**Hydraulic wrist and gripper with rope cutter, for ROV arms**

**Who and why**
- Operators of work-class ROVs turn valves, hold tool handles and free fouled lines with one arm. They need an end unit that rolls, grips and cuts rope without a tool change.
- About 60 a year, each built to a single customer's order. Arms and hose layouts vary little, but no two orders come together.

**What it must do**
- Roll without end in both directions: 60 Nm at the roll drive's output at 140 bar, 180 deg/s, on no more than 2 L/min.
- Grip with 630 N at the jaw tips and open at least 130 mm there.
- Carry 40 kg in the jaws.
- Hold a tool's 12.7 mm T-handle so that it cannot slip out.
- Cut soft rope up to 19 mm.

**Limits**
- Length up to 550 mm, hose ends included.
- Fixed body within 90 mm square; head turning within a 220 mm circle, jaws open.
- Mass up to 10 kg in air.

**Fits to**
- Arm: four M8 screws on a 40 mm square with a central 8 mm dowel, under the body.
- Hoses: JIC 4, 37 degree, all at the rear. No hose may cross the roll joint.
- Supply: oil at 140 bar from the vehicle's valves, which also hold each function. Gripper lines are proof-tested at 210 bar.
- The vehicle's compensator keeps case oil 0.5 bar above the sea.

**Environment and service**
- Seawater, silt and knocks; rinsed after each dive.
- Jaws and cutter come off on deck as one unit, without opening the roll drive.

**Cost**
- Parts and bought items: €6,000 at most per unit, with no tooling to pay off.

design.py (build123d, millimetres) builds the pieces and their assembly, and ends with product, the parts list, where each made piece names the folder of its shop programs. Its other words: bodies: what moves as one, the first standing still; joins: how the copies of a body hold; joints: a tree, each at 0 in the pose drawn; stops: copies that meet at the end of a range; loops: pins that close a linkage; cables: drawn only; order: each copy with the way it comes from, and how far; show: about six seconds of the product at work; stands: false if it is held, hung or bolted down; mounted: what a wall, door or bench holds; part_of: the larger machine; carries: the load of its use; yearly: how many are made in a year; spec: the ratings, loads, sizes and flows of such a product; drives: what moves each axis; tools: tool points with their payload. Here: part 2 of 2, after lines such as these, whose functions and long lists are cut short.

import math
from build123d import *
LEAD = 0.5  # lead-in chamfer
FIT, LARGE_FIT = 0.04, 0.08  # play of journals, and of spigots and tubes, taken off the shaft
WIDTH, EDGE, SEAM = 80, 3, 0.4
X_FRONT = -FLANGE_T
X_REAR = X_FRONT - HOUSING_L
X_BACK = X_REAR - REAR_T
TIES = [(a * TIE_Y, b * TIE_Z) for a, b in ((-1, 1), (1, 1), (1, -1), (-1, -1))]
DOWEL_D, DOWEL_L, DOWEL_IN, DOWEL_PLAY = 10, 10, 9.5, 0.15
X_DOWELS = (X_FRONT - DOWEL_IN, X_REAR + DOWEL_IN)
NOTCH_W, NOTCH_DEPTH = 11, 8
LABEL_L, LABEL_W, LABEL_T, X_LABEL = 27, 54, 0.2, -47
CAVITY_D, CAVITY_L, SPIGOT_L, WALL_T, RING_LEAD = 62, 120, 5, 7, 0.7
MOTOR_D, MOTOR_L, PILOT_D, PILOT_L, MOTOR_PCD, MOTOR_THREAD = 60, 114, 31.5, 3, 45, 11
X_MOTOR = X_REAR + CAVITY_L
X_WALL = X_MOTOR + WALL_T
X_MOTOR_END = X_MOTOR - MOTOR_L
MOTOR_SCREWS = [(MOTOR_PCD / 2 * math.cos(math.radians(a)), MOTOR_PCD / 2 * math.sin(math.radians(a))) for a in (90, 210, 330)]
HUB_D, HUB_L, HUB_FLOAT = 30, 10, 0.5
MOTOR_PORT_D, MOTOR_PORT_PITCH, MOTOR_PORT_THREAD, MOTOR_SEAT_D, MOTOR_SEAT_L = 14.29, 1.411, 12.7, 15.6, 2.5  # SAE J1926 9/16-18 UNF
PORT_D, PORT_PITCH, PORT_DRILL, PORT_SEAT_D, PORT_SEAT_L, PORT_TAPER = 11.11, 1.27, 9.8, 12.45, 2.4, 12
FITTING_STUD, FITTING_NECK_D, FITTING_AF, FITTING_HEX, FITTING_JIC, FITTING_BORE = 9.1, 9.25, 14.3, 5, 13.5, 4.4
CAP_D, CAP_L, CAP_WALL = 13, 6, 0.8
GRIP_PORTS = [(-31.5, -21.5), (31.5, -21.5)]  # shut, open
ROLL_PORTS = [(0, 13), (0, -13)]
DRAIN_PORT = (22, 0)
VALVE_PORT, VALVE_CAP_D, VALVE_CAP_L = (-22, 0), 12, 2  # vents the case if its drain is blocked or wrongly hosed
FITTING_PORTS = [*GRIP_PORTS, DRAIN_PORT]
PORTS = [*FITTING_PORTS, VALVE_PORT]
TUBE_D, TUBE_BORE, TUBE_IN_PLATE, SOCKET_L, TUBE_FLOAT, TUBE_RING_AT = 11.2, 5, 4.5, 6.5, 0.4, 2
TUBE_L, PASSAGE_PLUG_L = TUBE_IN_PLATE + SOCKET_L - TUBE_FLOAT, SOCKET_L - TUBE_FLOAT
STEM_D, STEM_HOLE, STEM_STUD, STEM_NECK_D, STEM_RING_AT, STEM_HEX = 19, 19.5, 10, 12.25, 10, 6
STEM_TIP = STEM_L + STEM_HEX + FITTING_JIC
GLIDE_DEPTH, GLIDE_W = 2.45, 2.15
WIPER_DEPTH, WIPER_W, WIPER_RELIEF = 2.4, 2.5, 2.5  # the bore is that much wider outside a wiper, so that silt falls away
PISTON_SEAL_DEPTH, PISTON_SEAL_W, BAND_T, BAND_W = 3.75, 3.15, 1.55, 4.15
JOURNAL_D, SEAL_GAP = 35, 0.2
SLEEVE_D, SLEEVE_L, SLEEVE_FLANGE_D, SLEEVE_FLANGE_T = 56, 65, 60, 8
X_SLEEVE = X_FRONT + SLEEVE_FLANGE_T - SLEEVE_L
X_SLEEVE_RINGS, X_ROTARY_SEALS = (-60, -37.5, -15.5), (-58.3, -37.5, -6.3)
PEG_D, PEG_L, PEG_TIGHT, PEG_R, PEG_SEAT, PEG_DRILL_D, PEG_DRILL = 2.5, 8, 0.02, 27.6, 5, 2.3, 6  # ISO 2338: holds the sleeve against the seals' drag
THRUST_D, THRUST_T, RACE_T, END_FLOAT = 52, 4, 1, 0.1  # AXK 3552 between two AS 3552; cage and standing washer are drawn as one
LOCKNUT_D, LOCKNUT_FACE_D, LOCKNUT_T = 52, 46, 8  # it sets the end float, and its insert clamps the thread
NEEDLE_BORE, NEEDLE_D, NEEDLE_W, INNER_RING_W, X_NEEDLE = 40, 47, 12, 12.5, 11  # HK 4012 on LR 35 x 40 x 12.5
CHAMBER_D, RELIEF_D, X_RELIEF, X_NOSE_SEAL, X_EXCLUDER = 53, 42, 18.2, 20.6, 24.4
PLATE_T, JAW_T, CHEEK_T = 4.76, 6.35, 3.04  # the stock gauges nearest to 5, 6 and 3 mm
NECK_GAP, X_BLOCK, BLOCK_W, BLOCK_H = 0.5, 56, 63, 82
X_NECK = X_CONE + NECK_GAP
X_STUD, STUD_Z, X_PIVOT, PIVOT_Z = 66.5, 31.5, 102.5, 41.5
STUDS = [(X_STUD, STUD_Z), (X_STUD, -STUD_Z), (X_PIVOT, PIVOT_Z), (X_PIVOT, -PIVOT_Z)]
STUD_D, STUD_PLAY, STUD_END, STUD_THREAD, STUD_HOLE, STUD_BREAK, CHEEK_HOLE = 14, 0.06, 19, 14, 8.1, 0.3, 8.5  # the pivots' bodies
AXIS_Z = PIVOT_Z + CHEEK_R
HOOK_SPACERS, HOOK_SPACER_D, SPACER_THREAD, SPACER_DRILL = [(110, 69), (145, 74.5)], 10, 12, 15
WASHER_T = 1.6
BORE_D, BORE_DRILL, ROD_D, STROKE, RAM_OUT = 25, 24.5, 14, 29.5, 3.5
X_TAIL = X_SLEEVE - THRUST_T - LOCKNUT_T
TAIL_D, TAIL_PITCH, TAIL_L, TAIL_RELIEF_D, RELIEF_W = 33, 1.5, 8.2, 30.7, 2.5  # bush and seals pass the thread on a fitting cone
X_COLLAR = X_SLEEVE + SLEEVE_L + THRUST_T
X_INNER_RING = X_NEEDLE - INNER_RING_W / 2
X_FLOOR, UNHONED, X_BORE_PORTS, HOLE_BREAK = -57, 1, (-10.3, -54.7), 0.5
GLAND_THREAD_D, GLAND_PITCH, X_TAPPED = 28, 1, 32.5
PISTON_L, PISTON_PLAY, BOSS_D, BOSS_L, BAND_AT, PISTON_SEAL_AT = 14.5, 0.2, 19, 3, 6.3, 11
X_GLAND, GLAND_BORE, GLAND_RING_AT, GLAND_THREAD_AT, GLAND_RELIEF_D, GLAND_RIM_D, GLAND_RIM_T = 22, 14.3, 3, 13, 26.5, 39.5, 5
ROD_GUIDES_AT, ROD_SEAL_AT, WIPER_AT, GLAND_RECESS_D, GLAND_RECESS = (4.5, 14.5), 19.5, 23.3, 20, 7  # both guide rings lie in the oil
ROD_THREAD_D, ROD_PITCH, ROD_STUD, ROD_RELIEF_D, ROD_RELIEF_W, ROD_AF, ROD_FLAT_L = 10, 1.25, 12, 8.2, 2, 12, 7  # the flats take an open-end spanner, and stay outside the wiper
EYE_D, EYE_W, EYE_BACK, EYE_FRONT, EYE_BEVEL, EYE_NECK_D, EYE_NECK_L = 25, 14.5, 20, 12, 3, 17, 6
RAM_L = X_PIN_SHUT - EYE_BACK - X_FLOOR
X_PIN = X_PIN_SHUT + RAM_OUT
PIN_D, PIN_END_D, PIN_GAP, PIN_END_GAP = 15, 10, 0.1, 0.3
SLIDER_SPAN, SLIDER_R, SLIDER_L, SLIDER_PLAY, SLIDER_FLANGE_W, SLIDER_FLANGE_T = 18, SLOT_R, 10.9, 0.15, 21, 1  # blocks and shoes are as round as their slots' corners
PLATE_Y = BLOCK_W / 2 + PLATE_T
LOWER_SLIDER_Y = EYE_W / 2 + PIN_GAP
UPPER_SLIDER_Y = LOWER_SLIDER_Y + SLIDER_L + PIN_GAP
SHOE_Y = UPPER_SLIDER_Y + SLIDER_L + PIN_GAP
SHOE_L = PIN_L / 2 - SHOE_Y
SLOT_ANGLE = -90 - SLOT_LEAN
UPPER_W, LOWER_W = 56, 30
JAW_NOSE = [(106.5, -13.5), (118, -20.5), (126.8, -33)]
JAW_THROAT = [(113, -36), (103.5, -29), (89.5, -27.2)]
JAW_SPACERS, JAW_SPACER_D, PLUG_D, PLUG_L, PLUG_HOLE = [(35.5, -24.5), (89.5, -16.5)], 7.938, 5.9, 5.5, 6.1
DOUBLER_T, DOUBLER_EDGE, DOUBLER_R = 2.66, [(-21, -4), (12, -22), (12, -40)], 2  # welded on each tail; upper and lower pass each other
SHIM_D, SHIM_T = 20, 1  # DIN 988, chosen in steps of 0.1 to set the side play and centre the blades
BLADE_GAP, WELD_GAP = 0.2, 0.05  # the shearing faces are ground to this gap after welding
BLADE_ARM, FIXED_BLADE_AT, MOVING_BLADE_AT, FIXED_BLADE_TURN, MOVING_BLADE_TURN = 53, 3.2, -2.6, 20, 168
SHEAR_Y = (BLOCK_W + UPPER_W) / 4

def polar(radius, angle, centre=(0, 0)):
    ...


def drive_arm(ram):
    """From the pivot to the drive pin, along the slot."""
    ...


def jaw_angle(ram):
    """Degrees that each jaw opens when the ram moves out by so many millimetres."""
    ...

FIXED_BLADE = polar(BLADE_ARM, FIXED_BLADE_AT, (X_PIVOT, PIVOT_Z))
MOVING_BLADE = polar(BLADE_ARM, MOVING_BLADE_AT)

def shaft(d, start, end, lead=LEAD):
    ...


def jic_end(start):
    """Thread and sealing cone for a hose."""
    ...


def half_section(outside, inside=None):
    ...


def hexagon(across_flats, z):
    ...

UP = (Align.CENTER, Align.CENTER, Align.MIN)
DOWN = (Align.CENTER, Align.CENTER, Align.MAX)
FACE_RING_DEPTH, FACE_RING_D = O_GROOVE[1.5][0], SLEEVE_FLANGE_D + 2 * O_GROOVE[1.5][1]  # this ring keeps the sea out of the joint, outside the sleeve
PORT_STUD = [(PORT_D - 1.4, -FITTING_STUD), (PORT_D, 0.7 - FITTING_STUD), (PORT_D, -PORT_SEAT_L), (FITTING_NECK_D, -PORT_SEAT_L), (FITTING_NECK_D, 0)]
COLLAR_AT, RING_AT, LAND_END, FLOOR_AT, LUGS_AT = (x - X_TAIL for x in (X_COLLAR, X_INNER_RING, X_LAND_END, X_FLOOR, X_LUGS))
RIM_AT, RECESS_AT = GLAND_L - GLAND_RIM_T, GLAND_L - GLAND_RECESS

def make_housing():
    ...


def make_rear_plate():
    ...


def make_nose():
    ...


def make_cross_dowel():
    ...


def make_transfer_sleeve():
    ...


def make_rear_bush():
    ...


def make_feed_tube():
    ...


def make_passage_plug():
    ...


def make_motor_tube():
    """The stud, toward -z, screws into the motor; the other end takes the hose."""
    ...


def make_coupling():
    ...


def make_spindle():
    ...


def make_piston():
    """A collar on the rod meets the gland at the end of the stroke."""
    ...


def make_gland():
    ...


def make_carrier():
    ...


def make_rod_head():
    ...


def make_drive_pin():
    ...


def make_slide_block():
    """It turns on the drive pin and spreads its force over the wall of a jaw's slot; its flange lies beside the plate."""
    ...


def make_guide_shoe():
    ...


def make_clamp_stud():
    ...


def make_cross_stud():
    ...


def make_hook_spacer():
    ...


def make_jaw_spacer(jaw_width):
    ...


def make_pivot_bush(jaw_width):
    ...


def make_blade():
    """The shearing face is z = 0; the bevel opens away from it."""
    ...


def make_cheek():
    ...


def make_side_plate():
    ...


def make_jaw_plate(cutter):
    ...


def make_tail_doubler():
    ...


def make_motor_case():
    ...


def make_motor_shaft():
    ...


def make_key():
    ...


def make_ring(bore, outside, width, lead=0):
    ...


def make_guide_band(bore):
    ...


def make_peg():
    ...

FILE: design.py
def make_locknut():
    with BuildPart() as nut:
        revolve(half_section([(LOCKNUT_D, 0), (LOCKNUT_D, LOCKNUT_T - 2), (LOCKNUT_FACE_D, LOCKNUT_T)], [(TAIL_D, 0), (TAIL_D, LOCKNUT_T)]), Axis.Z)
        with PolarLocations(LOCKNUT_D / 2, 4):
            Box(4, 5, LOCKNUT_T, align=UP, mode=Mode.SUBTRACT)
    return nut.part


def make_o_ring(bore, cord):
    with BuildPart() as ring:
        Torus((bore + cord) / 2, cord / 2)
    return ring.part


def make_glide_seal(face_d, depth, width):
    """A PTFE ring on its rubber energiser, drawn unsqueezed; depth is negative on a piston."""
    cord = 0.72 * abs(depth)
    with BuildPart() as seal:
        with BuildSketch(Plane.XZ):
            with Locations((face_d / 2 + 0.23 * depth, 0)):
                Rectangle(0.5 * abs(depth), width - 0.15)
            with Locations((face_d / 2 + 0.8 * depth, 0)):
                Circle(cord / 2)
        revolve(axis=Axis.Z)
    return seal.part


def make_wiper(shaft_d):
    """The scraping lip points to +z, drawn unsqueezed."""
    root, half = shaft_d + 2 * WIPER_DEPTH, WIPER_W / 2 - 0.05
    with BuildPart() as wiper:
        revolve(half_section([(root + 0.2, -half), (root + 0.2, half)], [(shaft_d + 1.6, -half), (shaft_d - 0.5, half - 0.4), (shaft_d - 0.5, half)]), Axis.Z)
    return wiper.part


def make_fitting():
    """O-ring boss to JIC 37 degree male; the stud points to -z."""
    with BuildPart() as fitting:
        revolve(half_section([*PORT_STUD, (PORT_D, 0), *jic_end(FITTING_HEX)[1:]]), Axis.Z)
        with BuildSketch():
            RegularPolygon(FITTING_AF / 2, 6, major_radius=False, rotation=30)
        extrude(amount=FITTING_HEX)
        Hole(FITTING_BORE / 2)
    return fitting.part


def make_relief_valve():
    """Shut; poppet and spring lie under the cap."""
    with BuildPart() as valve:
        revolve(half_section([*PORT_STUD, (VALVE_CAP_D, 0), *shaft(VALVE_CAP_D, 0, FITTING_HEX + VALVE_CAP_L)[2:]]), Axis.Z)
        extrude(hexagon(FITTING_AF, 0), FITTING_HEX)
        Cylinder(FITTING_BORE / 2, FITTING_STUD, align=DOWN, mode=Mode.SUBTRACT)
    return valve.part


def make_cap():
    with BuildPart() as cap:
        Cylinder(CAP_D / 2, CAP_L, align=DOWN)
        fillet(cap.edges().sort_by(Axis.Z)[-1], 1)
        with Locations((0, 0, -CAP_WALL)):
            Cylinder(PORT_D / 2 - 0.02, CAP_L, align=DOWN, mode=Mode.SUBTRACT)
    return cap.part


def make_cap_screw(length):
    """M6."""
    with BuildPart() as screw:
        revolve(half_section([(4.8, -length), (6, 0.6 - length), (6, 0), (10, 0), (10, 5.4), (9, 6)]), Axis.Z)
        extrude(hexagon(5, 6), -3.3, mode=Mode.SUBTRACT)
    return screw.part


def make_lock_nut():
    """M8 with a nylon insert."""
    with BuildPart() as nut:
        revolve(half_section([(13, 0), (15, 0.8), (15, 6), (13, 6.8), (12.2, 6.8), (12.2, 8.3), (10.4, 9.2)], [(8, 0), (8, 9.2)]), Axis.Z)
        extrude(hexagon(13, 0), 9.2, mode=Mode.INTERSECT)
    return nut.part


def make_label():
    with BuildPart() as label:
        with BuildSketch():
            RectangleRounded(LABEL_L, LABEL_W, 1.5)
        extrude(amount=LABEL_T)
    return label.part


# Places


def along(x, y=0, z=0):
    """The piece's z points toward the tips."""
    return Location(Plane(origin=(x, y, AXIS_Z + z), x_dir=(0, 1, 0), z_dir=(1, 0, 0)))


def astern(x, y=0, z=0):
    return Location(Plane(origin=(x, y, AXIS_Z + z), x_dir=(0, 1, 0), z_dir=(-1, 0, 0)))


def across(x, y, z, way=-1, turn=0):
    """The piece's z lies along the pivots, pointing to that side."""
    return Location(Plane(origin=(x, y, AXIS_Z + z), x_dir=(1, 0, 0), z_dir=(0, way, 0))) * Rot(0, 0, turn)


def upright(x, y, z, way=1):
    return Location(Plane(origin=(x, y, AXIS_Z + z), x_dir=(1, 0, 0), z_dir=(0, 0, way)))


def blade_place(x, z, side, fixed, turn):
    """Fixed and moving blades face each other across the shear plane."""
    way = side if fixed else -side
    return across(x, side * SHEAR_Y + way * BLADE_GAP / 2, z, way, turn if way < 0 else 180 - turn)


SIDES = (-1, 1)
X_RAM = X_FLOOR + RAM_OUT
X_TUBE = X_REAR - TUBE_IN_PLATE
HOSE_ENDS = [*[(X_BACK - FITTING_HEX - FITTING_JIC, *p) for p in FITTING_PORTS], *[(X_MOTOR_END - STEM_TIP, *p) for p in ROLL_PORTS]]
FIXED_RACE_T = THRUST_T - RACE_T - END_FLOAT / 2

if __name__ == "__main__":
    cross_dowel, feed_tube, passage_plug = make_cross_dowel(), make_feed_tube(), make_passage_plug()
    motor_tube, slide_block, guide_shoe = make_motor_tube(), make_slide_block(), make_guide_shoe()
    clamp_stud, tail_doubler = make_clamp_stud(), make_tail_doubler()
    side_plate, cheek, cross_stud, hook_spacer, blade = make_side_plate(), make_cheek(), make_cross_stud(), make_hook_spacer(), make_blade()
    upper_plate, upper_spacer, upper_bush = make_jaw_plate(True), make_jaw_spacer(UPPER_W), make_pivot_bush(UPPER_W)
    lower_plate, lower_spacer, lower_bush = make_jaw_plate(False), make_jaw_spacer(LOWER_W), make_pivot_bush(LOWER_W)
    tie_screw, motor_screw, spacer_screw = make_cap_screw(25), make_cap_screw(16), make_cap_screw(16)
    lock_nut, rod_guide = make_lock_nut(), make_guide_band(ROD_D)
    spring_washer, washer, shim = make_ring(6.1, 9.9, WASHER_T), make_ring(6.4, 12, WASHER_T), make_ring(STUD_D + 0.05, SHIM_D, SHIM_T)
    thrust_cage, thrust_race = make_ring(JOURNAL_D + 0.2, THRUST_D, FIXED_RACE_T), make_ring(JOURNAL_D, THRUST_D, RACE_T)
    rotary_seal = make_glide_seal(JOURNAL_D, GLIDE_DEPTH, GLIDE_W)
    tube_ring, sleeve_ring, port_ring = make_o_ring(8.5, 1.5), make_o_ring(52.5, 2), make_o_ring(8.92, 1.83)
    motor_port_ring, motor_tube_ring = make_o_ring(11.89, 1.98), make_o_ring(14.5, 3)
    fitting, cap = make_fitting(), make_cap()

    assembly = Compound(children=[
        along(X_REAR) * make_housing(),  # Housing-1
        along(X_BACK) * make_rear_plate(),  # Rear plate-1
        along(X_FRONT) * make_nose(),  # Nose-1
        *[upright(x, y, z - math.copysign(DOWEL_L / 2, z), math.copysign(1, z)) * cross_dowel for x in X_DOWELS for y, z in TIES],  # Cross dowel
        *[place * spring_washer for place in [along(0, *p) for p in TIES] + [astern(X_BACK + NOTCH_DEPTH, *p) for p in TIES]],  # Spring washer
        *[place * tie_screw for place in [along(WASHER_T, *p) for p in TIES] + [astern(X_BACK + NOTCH_DEPTH - WASHER_T, *p) for p in TIES]],  # Tie screw
        upright(X_LABEL, 0, WIDTH / 2) * make_label(),  # Label-1
        *[astern(X_BACK, *p) * fitting for p in FITTING_PORTS],  # Fitting
        astern(X_BACK, *VALVE_PORT) * make_relief_valve(),  # Relief valve-1
        *[along(X_BACK + PORT_SEAT_L / 2, *p) * port_ring for p in PORTS],  # Port O-ring
        *[astern(x - CAP_WALL, y, z) * cap for x, y, z in HOSE_ENDS],  # Dust cap
        along(X_REAR + SPIGOT_L / 2) * make_o_ring(59.5, 1.5),  # Rear O-ring-1
        *[along(X_TUBE, *p) * feed_tube for p in GRIP_PORTS],  # Feed tube
        *[along(X_TUBE + at, *p) * tube_ring for p in GRIP_PORTS for at in (TUBE_RING_AT, TUBE_L - TUBE_RING_AT)],  # Tube O-ring
        *[along(X_FRONT - PASSAGE_PLUG_L, *p) * passage_plug for p in GRIP_PORTS],  # Passage plug
        *[along(X_FRONT - PASSAGE_PLUG_L / 2, *p) * tube_ring for p in GRIP_PORTS],  # Tube O-ring
        *[astern(X_MOTOR_END, *p) * motor_tube for p in ROLL_PORTS],  # Motor tube
        *[along(X_MOTOR_END + MOTOR_SEAT_L / 2, *p) * motor_port_ring for p in ROLL_PORTS],  # Motor port O-ring
        *[along(X_MOTOR_END - STEM_RING_AT, *p) * motor_tube_ring for p in ROLL_PORTS],  # Motor tube O-ring
        along(X_MOTOR) * make_motor_case(),  # Motor case-1
        along(X_MOTOR) * make_motor_shaft(),  # Motor shaft-1
        along(X_MOTOR) * make_key(),  # Key-1
        *[along(X_WALL, *p) * motor_screw for p in MOTOR_SCREWS],  # Motor screw
        along(X_TAIL - HUB_L - HUB_FLOAT) * make_coupling(),  # Coupling-1
        along(X_SLEEVE) * make_transfer_sleeve(),  # Transfer sleeve-1
        along(X_SLEEVE + SLEEVE_L - PEG_SEAT, 0, -PEG_R) * make_peg(),  # Sleeve peg-1
        along(X_SLEEVE) * make_rear_bush(),  # Rear bush-1
        *[along(x) * sleeve_ring for x in X_SLEEVE_RINGS],  # Sleeve O-ring
        along(X_FRONT + FACE_RING_DEPTH / 2) * make_o_ring(60.5, 1.5),  # Nose O-ring-1
        *[along(x) * rotary_seal for x in (*X_ROTARY_SEALS, X_NOSE_SEAL)],  # Rotary seal
        along(X_EXCLUDER) * make_wiper(JOURNAL_D),  # Excluder-1
        *[place * thrust_cage for place in (along(X_SLEEVE + SLEEVE_L), astern(X_SLEEVE))],  # Thrust bearing
        *[place * thrust_race for place in (astern(X_COLLAR), along(X_SLEEVE - THRUST_T))],  # Thrust washer
        along(X_TAIL) * make_locknut(),  # Locknut-1
        along(X_NEEDLE - NEEDLE_W / 2) * make_ring(NEEDLE_BORE + FIT, NEEDLE_D, NEEDLE_W, LEAD),  # Needle bearing-1
        along(X_INNER_RING) * make_ring(JOURNAL_D, NEEDLE_BORE, INNER_RING_W, 0.3),  # Inner ring-1
        along(X_TAIL) * make_spindle(),  # Spindle-1
        along(X_RAM) * make_piston(),  # Piston-1
        along(X_RAM + PISTON_SEAL_AT) * make_glide_seal(BORE_D, -PISTON_SEAL_DEPTH, PISTON_SEAL_W),  # Piston seal-1
        along(X_RAM + BAND_AT) * make_guide_band(BORE_D - 2 * BAND_T),  # Guide band-1
        along(X_GLAND) * make_gland(),  # Gland-1
        along(X_GLAND + GLAND_RING_AT) * make_o_ring(23.5, 1.5),  # Gland O-ring-1
        *[along(X_GLAND + at) * rod_guide for at in ROD_GUIDES_AT],  # Rod guide
        along(X_GLAND + ROD_SEAL_AT) * make_glide_seal(ROD_D, GLIDE_DEPTH, GLIDE_W),  # Rod seal-1
        along(X_GLAND + WIPER_AT) * make_wiper(ROD_D),  # Wiper-1
        along(X_NECK) * make_carrier(),  # Carrier-1
        along(X_PIN - EYE_BACK) * make_rod_head(),  # Rod head-1
        across(X_PIN, 0, 0) * make_drive_pin(),  # Drive pin-1
        *[across(X_PIN, side * (UPPER_SLIDER_Y + SLIDER_L), 0, -side, side * SLOT_ANGLE) * slide_block for side in SIDES],  # Slide block
        *[across(X_PIN, side * LOWER_SLIDER_Y, 0, side, side * SLOT_ANGLE) * slide_block for side in SIDES],  # Slide block
        *[across(X_PIN, side * SHOE_Y, 0, side) * guide_shoe for side in SIDES],  # Guide shoe
        *[across(X_BLOCK, y, 0) * side_plate for y in (-BLOCK_W / 2, PLATE_Y)],  # Side plate
        *[across(X_BLOCK, side * PLATE_Y, 0, side) * cheek for side in SIDES],  # Cheek
        *[across(x, 0, z) * clamp_stud for x, z in STUDS[:2]],  # Clamp stud
        *[across(x, 0, z) * cross_stud for x, z in STUDS[2:]],  # Cross stud
        *[across(X_PIVOT, side * BLOCK_W / 2, z, -side) * shim for side in SIDES for z in (PIVOT_Z, -PIVOT_Z)],  # Pivot shim
        *[across(x, side * (PLATE_Y + CHEEK_T), z, side) * lock_nut for side in SIDES for x, z in STUDS],  # Stud nut
        *[across(x, 0, z) * hook_spacer for x, z in HOOK_SPACERS],  # Hook spacer
        *[across(x, side * PLATE_Y, z, side) * washer for side in SIDES for x, z in HOOK_SPACERS],  # Washer
        *[across(x, side * (PLATE_Y + WASHER_T), z, side) * spacer_screw for side in SIDES for x, z in HOOK_SPACERS],  # Spacer screw
        *[blade_place(*FIXED_BLADE, side, True, FIXED_BLADE_TURN) * blade for side in SIDES],  # Blade
        *[blade_place(X_PIVOT + MOVING_BLADE[0], PIVOT_Z + MOVING_BLADE[1], side, False, MOVING_BLADE_TURN) * blade for side in SIDES],  # Blade
        *[across(X_PIVOT, y, PIVOT_Z) * upper_plate for y in (JAW_T - UPPER_W / 2, UPPER_W / 2)],  # Upper jaw plate
        *[across(X_PIVOT, y, PIVOT_Z) * tail_doubler for y in (JAW_T + DOUBLER_T - UPPER_W / 2, UPPER_W / 2 - JAW_T)],  # Tail doubler
        *[across(X_PIVOT + x, 0, PIVOT_Z + z) * upper_spacer for x, z in JAW_SPACERS],  # Upper jaw spacer
        *[across(X_PIVOT, side * UPPER_W / 2, PIVOT_Z, side) * upper_bush for side in SIDES],  # Upper pivot bush
        *[across(X_PIVOT, y, -PIVOT_Z, 1) * lower_plate for y in (-LOWER_W / 2, LOWER_W / 2 - JAW_T)],  # Lower jaw plate
        *[across(X_PIVOT, y, -PIVOT_Z, 1) * tail_doubler for y in (-LOWER_W / 2 - DOUBLER_T, LOWER_W / 2)],  # Tail doubler
        *[across(X_PIVOT + x, 0, -PIVOT_Z - z) * lower_spacer for x, z in JAW_SPACERS],  # Lower jaw spacer
        *[across(X_PIVOT, side * LOWER_W / 2, -PIVOT_Z, side) * lower_bush for side in SIDES],  # Lower pivot bush
    ])


def copies(name, first, last=None):
    return [f"{name}-{n}" for n in range(first, (last or first) + 1)]


def made(name, material, finish, **more):
    return {name: {"folder": name.lower().replace(" ", "_"), "material": material, "finish": finish, **more}}


def bought(name, what, finish="stainless steel", **more):
    return {name: {"bought": what, "finish": finish, **more}}


def seal(name, what, material="rubber NBR", finish="black rubber"):
    return bought(name, what, finish, material=material)


def thread(male, d, pitch, start, end, at=(0, 0)):
    return {"male": male, "d": d, "pitch": pitch, "from": [*at, start], "to": [*at, end]}


def put(names, way=None, travel=None):
    step = {"put": [names] if isinstance(names, str) else names}
    return {**step, "from": list(way), "travel": travel} if way else step


def group(name, *steps):
    return {"group": name, "steps": list(steps)}


def point(x, y=0, z=0):
    return [x, y, AXIS_Z + z]


def line(port, end, bar):
    return {"of": "hydraulic oil", "bar": bar, "in": point(X_BACK - FITTING_HEX - FITTING_JIC + 2, *port), "out": end, "bore": 2}


FORE, AFT, NEAR, FAR, ABOVE, BELOW = (1, 0, 0), (-1, 0, 0), (0, -1, 0), (0, 1, 0), (0, 0, 1), (0, 0, -1)
ALUMINIUM = "aluminium 6061-T6"
STAINLESS = "stainless steel 316"  # the bar of rod, drive pin and studs is bright drawn
BLADE_STEEL = "stainless steel 420"  # as in a diver's knife: the ground faces are rinsed and greased after a dive
BRONZE = "phosphor bronze"
ANODISED, EPOXY, BRIGHT, POLISHED = "black anodised", "black paint", "stainless steel", "polished stainless steel"
MOTOR = "orbital hydraulic motor 32 cm3, 60 Nm at 140 bar, 9/16-18 UNF end ports, 16 mm keyed shaft"
THRUST = "needle thrust bearing AXK 3552 with two AS 3552 washers"
WORKING_BAR, PROOF_BAR, CASE_BAR = 140, 210, 0.5
MOTOR_NM, SEAL_DRAG_NM = 60, 8
RAM_PULL = round(WORKING_BAR / 10 * math.pi / 4 * (BORE_D**2 - ROD_D**2), -2)
RAM_PUSH = round(WORKING_BAR / 10 * math.pi / 4 * BORE_D**2, -2)
RAM_RANGE = [-RAM_OUT, STROKE - RAM_OUT]
JAW_RANGE = [round(jaw_angle(ram), 2) for ram in RAM_RANGE]
SLOT_X, SLOT_Z = polar(1, SLOT_ANGLE)
SLOT_WAYS = {"upper jaw": [SLOT_X, 0, SLOT_Z], "lower jaw": [SLOT_X, 0, -SLOT_Z]}
SLIDER_RANGE = [round(drive_arm(ram) - drive_arm(0), 2) for ram in (X_PIVOT - X_PIN, RAM_RANGE[0])]
SLIDERS = [  # body, its jaw, and the y of its middle
    (f"{jaw} {name} block", f"{jaw} jaw", side * (y + SLIDER_L / 2))
    for jaw, y in (("upper", UPPER_SLIDER_Y), ("lower", LOWER_SLIDER_Y)) for name, side in zip(("near", "far"), SIDES)]
SHOES = [(f"{name} shoe", side * (SHOE_Y + SHOE_L / 2)) for name, side in zip(("near", "far"), SIDES)]
JAW_PLATES = [*copies("Upper jaw plate", 1, 2), *copies("Lower jaw plate", 1, 2)]
X_GRASP = X_PIVOT + JAW_THROAT[-1][0]

product = {
    "name": "Subsea hydraulic wrist and gripper with rope cutter",
    "yearly": 60,
    "pieces": {
        **made("Housing", ALUMINIUM, ANODISED),
        **made("Rear plate", ALUMINIUM, ANODISED),
        **made("Nose", ALUMINIUM, ANODISED),
        **made("Carrier", ALUMINIUM, ANODISED),
        **made("Cross dowel", STAINLESS, BRIGHT),
        **made("Feed tube", STAINLESS, BRIGHT),
        **made("Passage plug", STAINLESS, BRIGHT),
        **made("Motor tube", STAINLESS, BRIGHT),
        **made("Transfer sleeve", ALUMINIUM, ANODISED),
        **made("Rear bush", BRONZE, "bronze"),
        **made("Gland", STAINLESS, BRIGHT, threads=[thread(True, GLAND_THREAD_D, GLAND_PITCH, GLAND_THREAD_AT, RIM_AT - RELIEF_W)]),
        **made("Coupling", "alloy steel 42CrMo4", "steel"),
        **made("Spindle", STAINLESS, "chrome", threads=[
            thread(True, TAIL_D, TAIL_PITCH, 0, TAIL_L - RELIEF_W), thread(False, GLAND_THREAD_D, GLAND_PITCH, LUGS_AT, X_TAPPED - X_TAIL)]),
        **made("Piston", STAINLESS, "chrome", threads=[thread(True, ROD_THREAD_D, ROD_PITCH, RAM_L + ROD_STUD, RAM_L + ROD_RELIEF_W)]),
        **made("Rod head", STAINLESS, BRIGHT, threads=[thread(False, ROD_THREAD_D, ROD_PITCH, 0, EYE_BACK - PIN_D / 2)]),
        **made("Drive pin", STAINLESS, BRIGHT),
        **made("Slide block", BRONZE, "bronze"),
        **made("Guide shoe", BRONZE, "bronze"),
        **made("Cross stud", STAINLESS, BRIGHT),
        **made("Clamp stud", STAINLESS, BRIGHT),
        **made("Hook spacer", STAINLESS, POLISHED),
        **made("Cheek", STAINLESS, POLISHED),
        **made("Side plate", STAINLESS, EPOXY),
        **made("Blade", BLADE_STEEL, EPOXY),
        **made("Upper jaw plate", STAINLESS, EPOXY),
        **made("Lower jaw plate", STAINLESS, EPOXY),
        **made("Tail doubler", STAINLESS, EPOXY),
        **made("Upper jaw spacer", STAINLESS, EPOXY),
        **made("Lower jaw spacer", STAINLESS, EPOXY),
        **made("Upper pivot bush", BRONZE, "bronze"),
        **made("Lower pivot bush", BRONZE, "bronze"),
        **bought("Motor case", MOTOR, "dark grey paint", material="cast iron", grams=1980, threads=[
            *[thread(False, 6, 1, 0, -MOTOR_THREAD, p) for p in MOTOR_SCREWS],
            *[thread(False, MOTOR_PORT_D, MOTOR_PORT_PITCH, MOTOR_SEAT_L - MOTOR_L, MOTOR_PORT_THREAD - MOTOR_L, p) for p in ROLL_PORTS]]),
        **bought("Motor shaft", MOTOR, "steel", material="steel", grams=120),
        **bought("Key", "parallel key DIN 6885 A 5 x 5 x 20", "steel", material="steel"),
        **bought("Needle bearing", "drawn cup needle bearing HK 4012, 40 x 47 x 12", "steel", material="steel", grams=30),
        **bought("Inner ring", "needle bearing inner ring LR 35 x 40 x 12.5", "steel", material="steel", grams=30),
        **bought("Thrust bearing", THRUST, "steel", material="steel", grams=19),
        **bought("Thrust washer", THRUST, "steel", material="steel", grams=9),
        **bought("Pivot shim", "shim washer DIN 988 14 x 20 x 1, A4", material=STAINLESS),
        **bought("Locknut", "slotted shaft nut M33 x 1.5, with locking insert", "steel", material="steel", threads=[thread(False, TAIL_D, TAIL_PITCH, 0, LOCKNUT_T)]),
        **seal("Rotary seal", "rotary seal 35 x 39.9 x 2.2, PTFE ring on an NBR energiser, 300 bar"),
        **seal("Piston seal", "double-acting piston seal 25 x 17.5 x 3.2, PTFE ring on an NBR energiser, 400 bar"),
        **seal("Rod seal", "rod seal 14 x 18.9 x 2.2, PTFE ring on an NBR energiser, 400 bar"),
        **seal("Excluder", "polyurethane excluder seal 35 x 39.8 x 2.5", "TPU", "blue plastic"),
        **seal("Wiper", "polyurethane wiper seal 14 x 18.8 x 2.5", "TPU", "blue plastic"),
        **bought("Guide band", "split PTFE guide band 25 x 21.9 x 4", "brown plastic", material="PTFE", flexible=True),
        **bought("Rod guide", "split PTFE guide band 17.1 x 14 x 4", "brown plastic", material="PTFE", flexible=True),
        **seal("Tube O-ring", "ORING 8.5x1.5"),
        **seal("Port O-ring", "ORING 8.92x1.83"),
        **seal("Motor port O-ring", "ORING 11.89x1.98"),
        **seal("Motor tube O-ring", "ORING 14.5x3"),
        **seal("Gland O-ring", "ORING 23.5x1.5"),
        **seal("Sleeve O-ring", "ORING 52.5x2"),
        **seal("Nose O-ring", "ORING 60.5x1.5"),
        **seal("Rear O-ring", "ORING 59.5x1.5"),
        **bought("Fitting", "straight adaptor, 7/16-20 UNF O-ring boss to JIC 4 male, 350 bar", material=STAINLESS, threads=[thread(True, PORT_D, PORT_PITCH, -PORT_SEAT_L, -FITTING_STUD)]),
        **bought("Relief valve", "vent relief valve, 7/16-20 UNF O-ring boss, opens at 2 bar, 4 L/min", material=STAINLESS, threads=[thread(True, PORT_D, PORT_PITCH, -PORT_SEAT_L, -FITTING_STUD)]),
        **bought("Dust cap", "push-on dust cap for JIC 4", "#d81820 plastic", material="LDPE"),
        **bought("Label", "self-adhesive polyester label 54 x 27", "white plastic", material="PET"),
        **bought("Tie screw", "ISO4762 M6x25", material=STAINLESS),
        **bought("Spacer screw", "ISO4762 M6x16", material=STAINLESS),
        **bought("Motor screw", "ISO4762 M6x16", "blackened steel", material="steel"),  # class 10.9 at 13 Nm, in the case oil: their face holds 89 Nm
        **bought("Sleeve peg", "ISO2338 2.5x8", "steel", material="steel"),
        **bought("Stud nut", "ISO7040 M8", material=STAINLESS),
        **bought("Washer", "ISO7089 M6", material=STAINLESS),
        **bought("Spring washer", "spring lock washer DIN 7980 M6, A4", material=STAINLESS),
    },
    "bodies": {
        "frame": ["Housing-1"],
        "head": [
            "Spindle-1", "Motor shaft-1", "Key-1", "Coupling-1", "Locknut-1", *copies("Thrust washer", 1, 2), "Inner ring-1",
            "Gland-1", "Gland O-ring-1", *copies("Rod guide", 1, 2), "Rod seal-1", "Wiper-1", "Carrier-1", *copies("Clamp stud", 1, 2),
            *copies("Side plate", 1, 2), *copies("Blade", 1, 2), *copies("Cheek", 1, 2), *copies("Cross stud", 1, 2), *copies("Stud nut", 1, 8),
            *copies("Hook spacer", 1, 2), *copies("Washer", 1, 4), *copies("Spacer screw", 1, 4), *copies("Pivot shim", 1, 4)],
        "ram": ["Piston-1", "Piston seal-1", "Guide band-1", "Rod head-1", "Drive pin-1"],
        "upper jaw": [*copies("Upper jaw plate", 1, 2), *copies("Tail doubler", 1, 2), *copies("Upper jaw spacer", 1, 2), *copies("Upper pivot bush", 1, 2), *copies("Blade", 3, 4)],
        "lower jaw": [*copies("Lower jaw plate", 1, 2), *copies("Tail doubler", 3, 4), *copies("Lower jaw spacer", 1, 2), *copies("Lower pivot bush", 1, 2)],
        **{body: copies("Slide block", n) for n, (body, _, _) in enumerate(SLIDERS, 1)},
        **{body: copies("Guide shoe", n) for n, (body, _) in enumerate(SHOES, 1)},
    },

    # Blades are preheated and TIG welded into their seats with 309L filler. Only their shearing faces are then induction hardened and ground; the plates stay cold.
    # Doublers are TIG welded all round, and the slot is milled through plate and doubler together.
    # The jaw spacers are plug welded from outside, in a jig that holds both slots in line; the holes are drawn unfilled
    # Gland (90 Nm), rod (15 Nm), motor tubes, motor screws and spacer screws go in with thread locker, which is not listed
    # Barrier compound lies wherever steel meets aluminium in the sea, and is not listed either; the arm's anodes protect the housing through its screws
    "joins": [
        *[[f"Blade-{n}", f"Side plate-{n}", "weld"] for n in (1, 2)],
        *[[f"Blade-{n + 2}", f"Upper jaw plate-{n}", "weld"] for n in (1, 2)],
        *[[f"Tail doubler-{n}", plate, "weld"] for n, plate in enumerate(JAW_PLATES, 1)],
        *[[f"{jaw} jaw spacer-{k}", f"{jaw} jaw plate-{n}", "weld"] for jaw in ("Upper", "Lower") for k in (1, 2) for n in (1, 2)],
        *[[f"{jaw} pivot bush-{n}", f"{jaw} jaw plate-{n}", "press"] for jaw in ("Upper", "Lower") for n in (1, 2)],
        ["Rear bush-1", "Transfer sleeve-1", "press"],
        ["Sleeve peg-1", "Transfer sleeve-1", "press"],
        ["Needle bearing-1", "Nose-1", "press"],
        ["Inner ring-1", "Spindle-1", "press"],
        *[[f"Dust cap-{n}", end, "press"] for n, end in enumerate(copies("Fitting", 1, 3) + copies("Motor tube", 1, 2), 1)],
        ["Label-1", "Housing-1", "glue"],
    ],
    "joints": [
        {"name": "roll", "type": "hinge", "on": "frame", "moves": "head", "at": point(X_NEEDLE), "axis": FORE},
        {"name": "grip", "type": "slide", "on": "head", "moves": "ram", "at": point(X_GLAND), "axis": FORE, "range": RAM_RANGE},
        {"name": "upper jaw", "type": "hinge", "on": "head", "moves": "upper jaw", "at": point(X_PIVOT, 0, PIVOT_Z), "axis": NEAR, "range": JAW_RANGE},
        {"name": "lower jaw", "type": "hinge", "on": "head", "moves": "lower jaw", "at": point(X_PIVOT, 0, -PIVOT_Z), "axis": FAR, "range": JAW_RANGE},
        *[{"name": body, "type": "slide", "on": jaw, "moves": body, "at": point(X_PIN, y), "axis": SLOT_WAYS[jaw], "range": SLIDER_RANGE} for body, jaw, y in SLIDERS],
        *[{"name": body, "type": "slide", "on": "head", "moves": body, "at": point(X_PIN, y), "axis": FORE, "range": RAM_RANGE} for body, y in SHOES],
    ],
    "loops": [{"between": [body, "ram"], "at": point(X_PIN, y), "axis": FAR} for body, *_, y in SLIDERS + SHOES],
    "stops": [
        {"joint": "grip", "at": RAM_RANGE[0], "between": ["Piston-1", "Spindle-1"]},
        {"joint": "grip", "at": RAM_RANGE[1], "between": ["Piston-1", "Gland-1"]},
    ],
    # Neither axis has a brake or an encoder: the vehicle's valves shut and hold them. The ram grips with its pull and cuts with its push.
    # The head gets the motor's torque less the drag of the rotary seals. Cross-port reliefs on the vehicle hold the motor to its working pressure.
    "drives": [
        {"joint": "roll", "by": ["Motor case-1", "Motor shaft-1"], "rated": MOTOR_NM - SEAL_DRAG_NM, "peak": MOTOR_NM - SEAL_DRAG_NM, "speed": 180, "brake": False},
        {"joint": "grip", "by": ["Spindle-1", "Piston-1"], "rated": RAM_PULL, "peak": RAM_PUSH, "speed": 20, "brake": False},
    ],
    "tools": [{"on": "Carrier-1", "at": point(X_GRASP), "payload_kg": 40}],
    # Supply: oil at 140 bar from the vehicle's valve pack, which also holds the stop circuit. Nothing is electric.
    #   Roll motor, 1.5 L/min with its leakage: both motor tubes, the motor's end ports.
    #   Jaws shut, 0.4 L/min: Fitting-1, Feed tube-1, near passage, front groove of the sleeve, rod side of the piston.
    #   Jaws open and cut, 0.6 L/min: Fitting-2, Feed tube-2, far passage, rear groove of the sleeve, full side of the piston.
    #   Case drain, 0.5 bar over the sea: Fitting-3, motor cavity, the cross wall's hole, the sleeve's vent, front bearing chamber. The relief valve holds it to 2 bar.
    "cables": [],
    "order": [
        group("sleeve",
              put("Transfer sleeve-1"),
              put(copies("Rotary seal", 1, 3), FORE, 80),
              put("Rear bush-1", AFT, 20),
              put(copies("Sleeve O-ring", 1, 3), AFT, 80),
              put("Sleeve peg-1", FORE, 15)),
        group("piston",
              put("Piston-1"),
              put("Piston seal-1", AFT, 25),
              put("Guide band-1", AFT, 20)),
        group("gland",
              put("Gland-1"),
              put("Rod seal-1", AFT, 30),
              put("Rod guide-2", AFT, 25),
              put("Rod guide-1", AFT, 15),
              put("Wiper-1", FORE, 20),
              put("Gland O-ring-1", AFT, 20)),
        group("cartridge",
              put("Spindle-1"),
              put("Inner ring-1", FORE, 80),
              put(["Thrust washer-1", "Thrust bearing-1"], AFT, 100),
              put("@sleeve", AFT, 100),
              put(["Thrust washer-2", "Thrust bearing-2"], AFT, 25),
              put("Locknut-1", AFT, 20),
              put("@piston", FORE, 120)),
        group("nose",
              put("Nose-1"),
              put("Rotary seal-4", AFT, 45),
              put("Excluder-1", FORE, 15),
              put("Needle bearing-1", AFT, 40)),
        *[group(f"motor tube {n}", put(f"Motor tube-{n}"), put(f"Motor port O-ring-{n}", FORE, 15), put(f"Motor tube O-ring-{n}", AFT, 20)) for n in (1, 2)],
        group("motor",
              put(["Motor case-1", "Motor shaft-1"]),
              put("Key-1", FAR, 15),
              put("Coupling-1", FORE, 40),
              put(["@motor tube 1", "@motor tube 2"], AFT, 20)),
        *[group(f"plug {n}", put(f"Passage plug-{n}"), put(f"Tube O-ring-{n + 4}", AFT, 10)) for n in (1, 2)],
        *[group(f"tube {n}", put(f"Feed tube-{n}"), put(f"Tube O-ring-{2 * n - 1}", AFT, 10), put(f"Tube O-ring-{2 * n}", FORE, 10)) for n in (1, 2)],
        *[group(f"port {n}", put(part), put(f"Port O-ring-{n}", FORE, 15)) for n, part in enumerate([*copies("Fitting", 1, 3), "Relief valve-1"], 1)],
        group("rear plate", put("Rear plate-1"), put("Rear O-ring-1", FORE, 15)),
        *[group(f"tine {n}", put(plate), put(f"Tail doubler-{n}", way, 10)) for n, (plate, way) in enumerate(zip(JAW_PLATES, (FAR, NEAR, NEAR, FAR)), 1)],
        group("upper jaw",
              put("@tine 1"),
              put(copies("Upper jaw spacer", 1, 2), FAR, 15),
              put("@tine 2", FAR, 15),
              put("Blade-3", NEAR, 15),
              put("Blade-4", FAR, 15),
              put("Upper pivot bush-1", NEAR, 15),
              put("Upper pivot bush-2", FAR, 15)),
        group("lower jaw",
              put("@tine 3"),
              put(copies("Lower jaw spacer", 1, 2), FAR, 15),
              put("@tine 4", FAR, 15),
              put("Lower pivot bush-1", NEAR, 15),
              put("Lower pivot bush-2", FAR, 15)),
        group("near hook", put("Side plate-1"), put("Blade-1", FAR, 15)),
        group("far hook", put("Side plate-2"), put("Blade-2", NEAR, 15)),
        group("linkage",  # built in a nest that holds both jaws and the rod head in line
              put("@lower jaw"),
              *[{"put": [f"Slide block-{n}"], "path": [[0, -side * (SLIDER_L + 1), 0], [-40, 0, 0]]} for n, side in zip((3, 4), SIDES)],
              put("Rod head-1", AFT, 50),
              put("@upper jaw", ABOVE, 80),
              put("Drive pin-1", NEAR, 80),
              put("Slide block-1", NEAR, 25),
              put("Slide block-2", FAR, 25)),
        group("gripper",  # stacked on the far side plate; it goes on and comes off whole, with its blade gap set
              put("@far hook"),
              put(copies("Cross stud", 1, 2), NEAR, 30),
              put(copies("Pivot shim", 3, 4), NEAR, 90),
              put("@linkage", NEAR, 95),
              put(copies("Pivot shim", 1, 2), NEAR, 25),
              put(copies("Hook spacer", 1, 2), NEAR, 30),
              put(copies("Washer", 3, 4), FAR, 10),
              put(copies("Spacer screw", 3, 4), FAR, 25),
              put("@near hook", NEAR, 30),
              put(copies("Washer", 1, 2), NEAR, 10),
              put(copies("Spacer screw", 1, 2), NEAR, 25),
              put("Guide shoe-1", NEAR, 15),
              put("Cheek-1", NEAR, 25),
              put(copies("Stud nut", 3, 4), NEAR, 20),
              put("Guide shoe-2", FAR, 15),
              put("Cheek-2", FAR, 25),
              put(copies("Stud nut", 7, 8), FAR, 20)),
        put("Housing-1"),
        put("@motor", AFT, 170),
        put(copies("Motor screw", 1, 3), FORE, 100),
        put("@cartridge", FORE, 100),  # the spindle is turned by its tenons until its socket finds the coupling
        put(["@plug 1", "@plug 2"], FORE, 20),
        put(copies("Cross dowel", 1, 2) + copies("Cross dowel", 5, 6), ABOVE, 20),
        put(copies("Cross dowel", 3, 4) + copies("Cross dowel", 7, 8), BELOW, 20),
        put("Nose O-ring-1", FORE, 90),
        put("@nose", FORE, 90),
        put(copies("Spring washer", 1, 4), FORE, 15),
        put(copies("Tie screw", 1, 4), FORE, 40),
        put(["@tube 1", "@tube 2"], AFT, 25),
        put("@rear plate", AFT, 50),
        put(copies("Spring washer", 5, 8), AFT, 20),
        put(copies("Tie screw", 5, 8), AFT, 45),
        put([f"@port {n}" for n in range(1, 5)], AFT, 20),
        put("Carrier-1", FORE, 50),
        put("@gland", FORE, 60),
        put("@gripper", FORE, 40),  # the rod is run out and screwed into the rod head by its flats, then drawn back to centre the tracks
        put(copies("Clamp stud", 1, 2), NEAR, 100),
        put(copies("Stud nut", 1, 2), NEAR, 20),
        put(copies("Stud nut", 5, 6), FAR, 20),
        put(copies("Dust cap", 1, 5), AFT, 10),
        put("Label-1", ABOVE, 10),
    ],
    "show": [
        {"move": {"grip": RAM_RANGE[1]}, "seconds": 1.4},
        {"move": {"roll": 90}, "seconds": 0.5},
        {"move": {"grip": RAM_RANGE[0]}, "seconds": 1.5},
        {"move": {"roll": 360}, "seconds": 1.5},
        {"move": {"grip": RAM_RANGE[1]}, "seconds": 1.5},
    ],
    "carries": [{"on": copies("Lower jaw plate", 1, 2), "newtons": 400}],
    "stands": False,
    "mounted": ["Housing-1"],
    "part_of": "ROV manipulator arm",
    "spec": {
        "grams": 8200,
        "size": [480, 101, 137],
        "mates": [["Housing-1", "M8"]],
        "work": [{"drive": "grip", "by": "fluid", "out": "upper jaw", "travel": 38, "newtons": 630 * JAW_NOSE[-1][0], "rated": RAM_PULL}],
        "loads": [
            {"joint": "roll", "newton_metres": MOTOR_NM},
            {"joint": "grip", "newtons": RAM_PUSH},
            {"in": "Spindle-1", "bar": PROOF_BAR},
        ],
        "flows": [
            line(GRIP_PORTS[0], point(X_GLAND - 10, 0, 10), PROOF_BAR),
            line(GRIP_PORTS[1], point(X_FLOOR + RAM_OUT / 2), PROOF_BAR),
            *[line(port, point(X_MOTOR_END + 15, *port), WORKING_BAR) for port in ROLL_PORTS],
            line(DRAIN_PORT, point(X_MOTOR_END + 6, *DRAIN_PORT), CASE_BAR),
        ],
    },
}
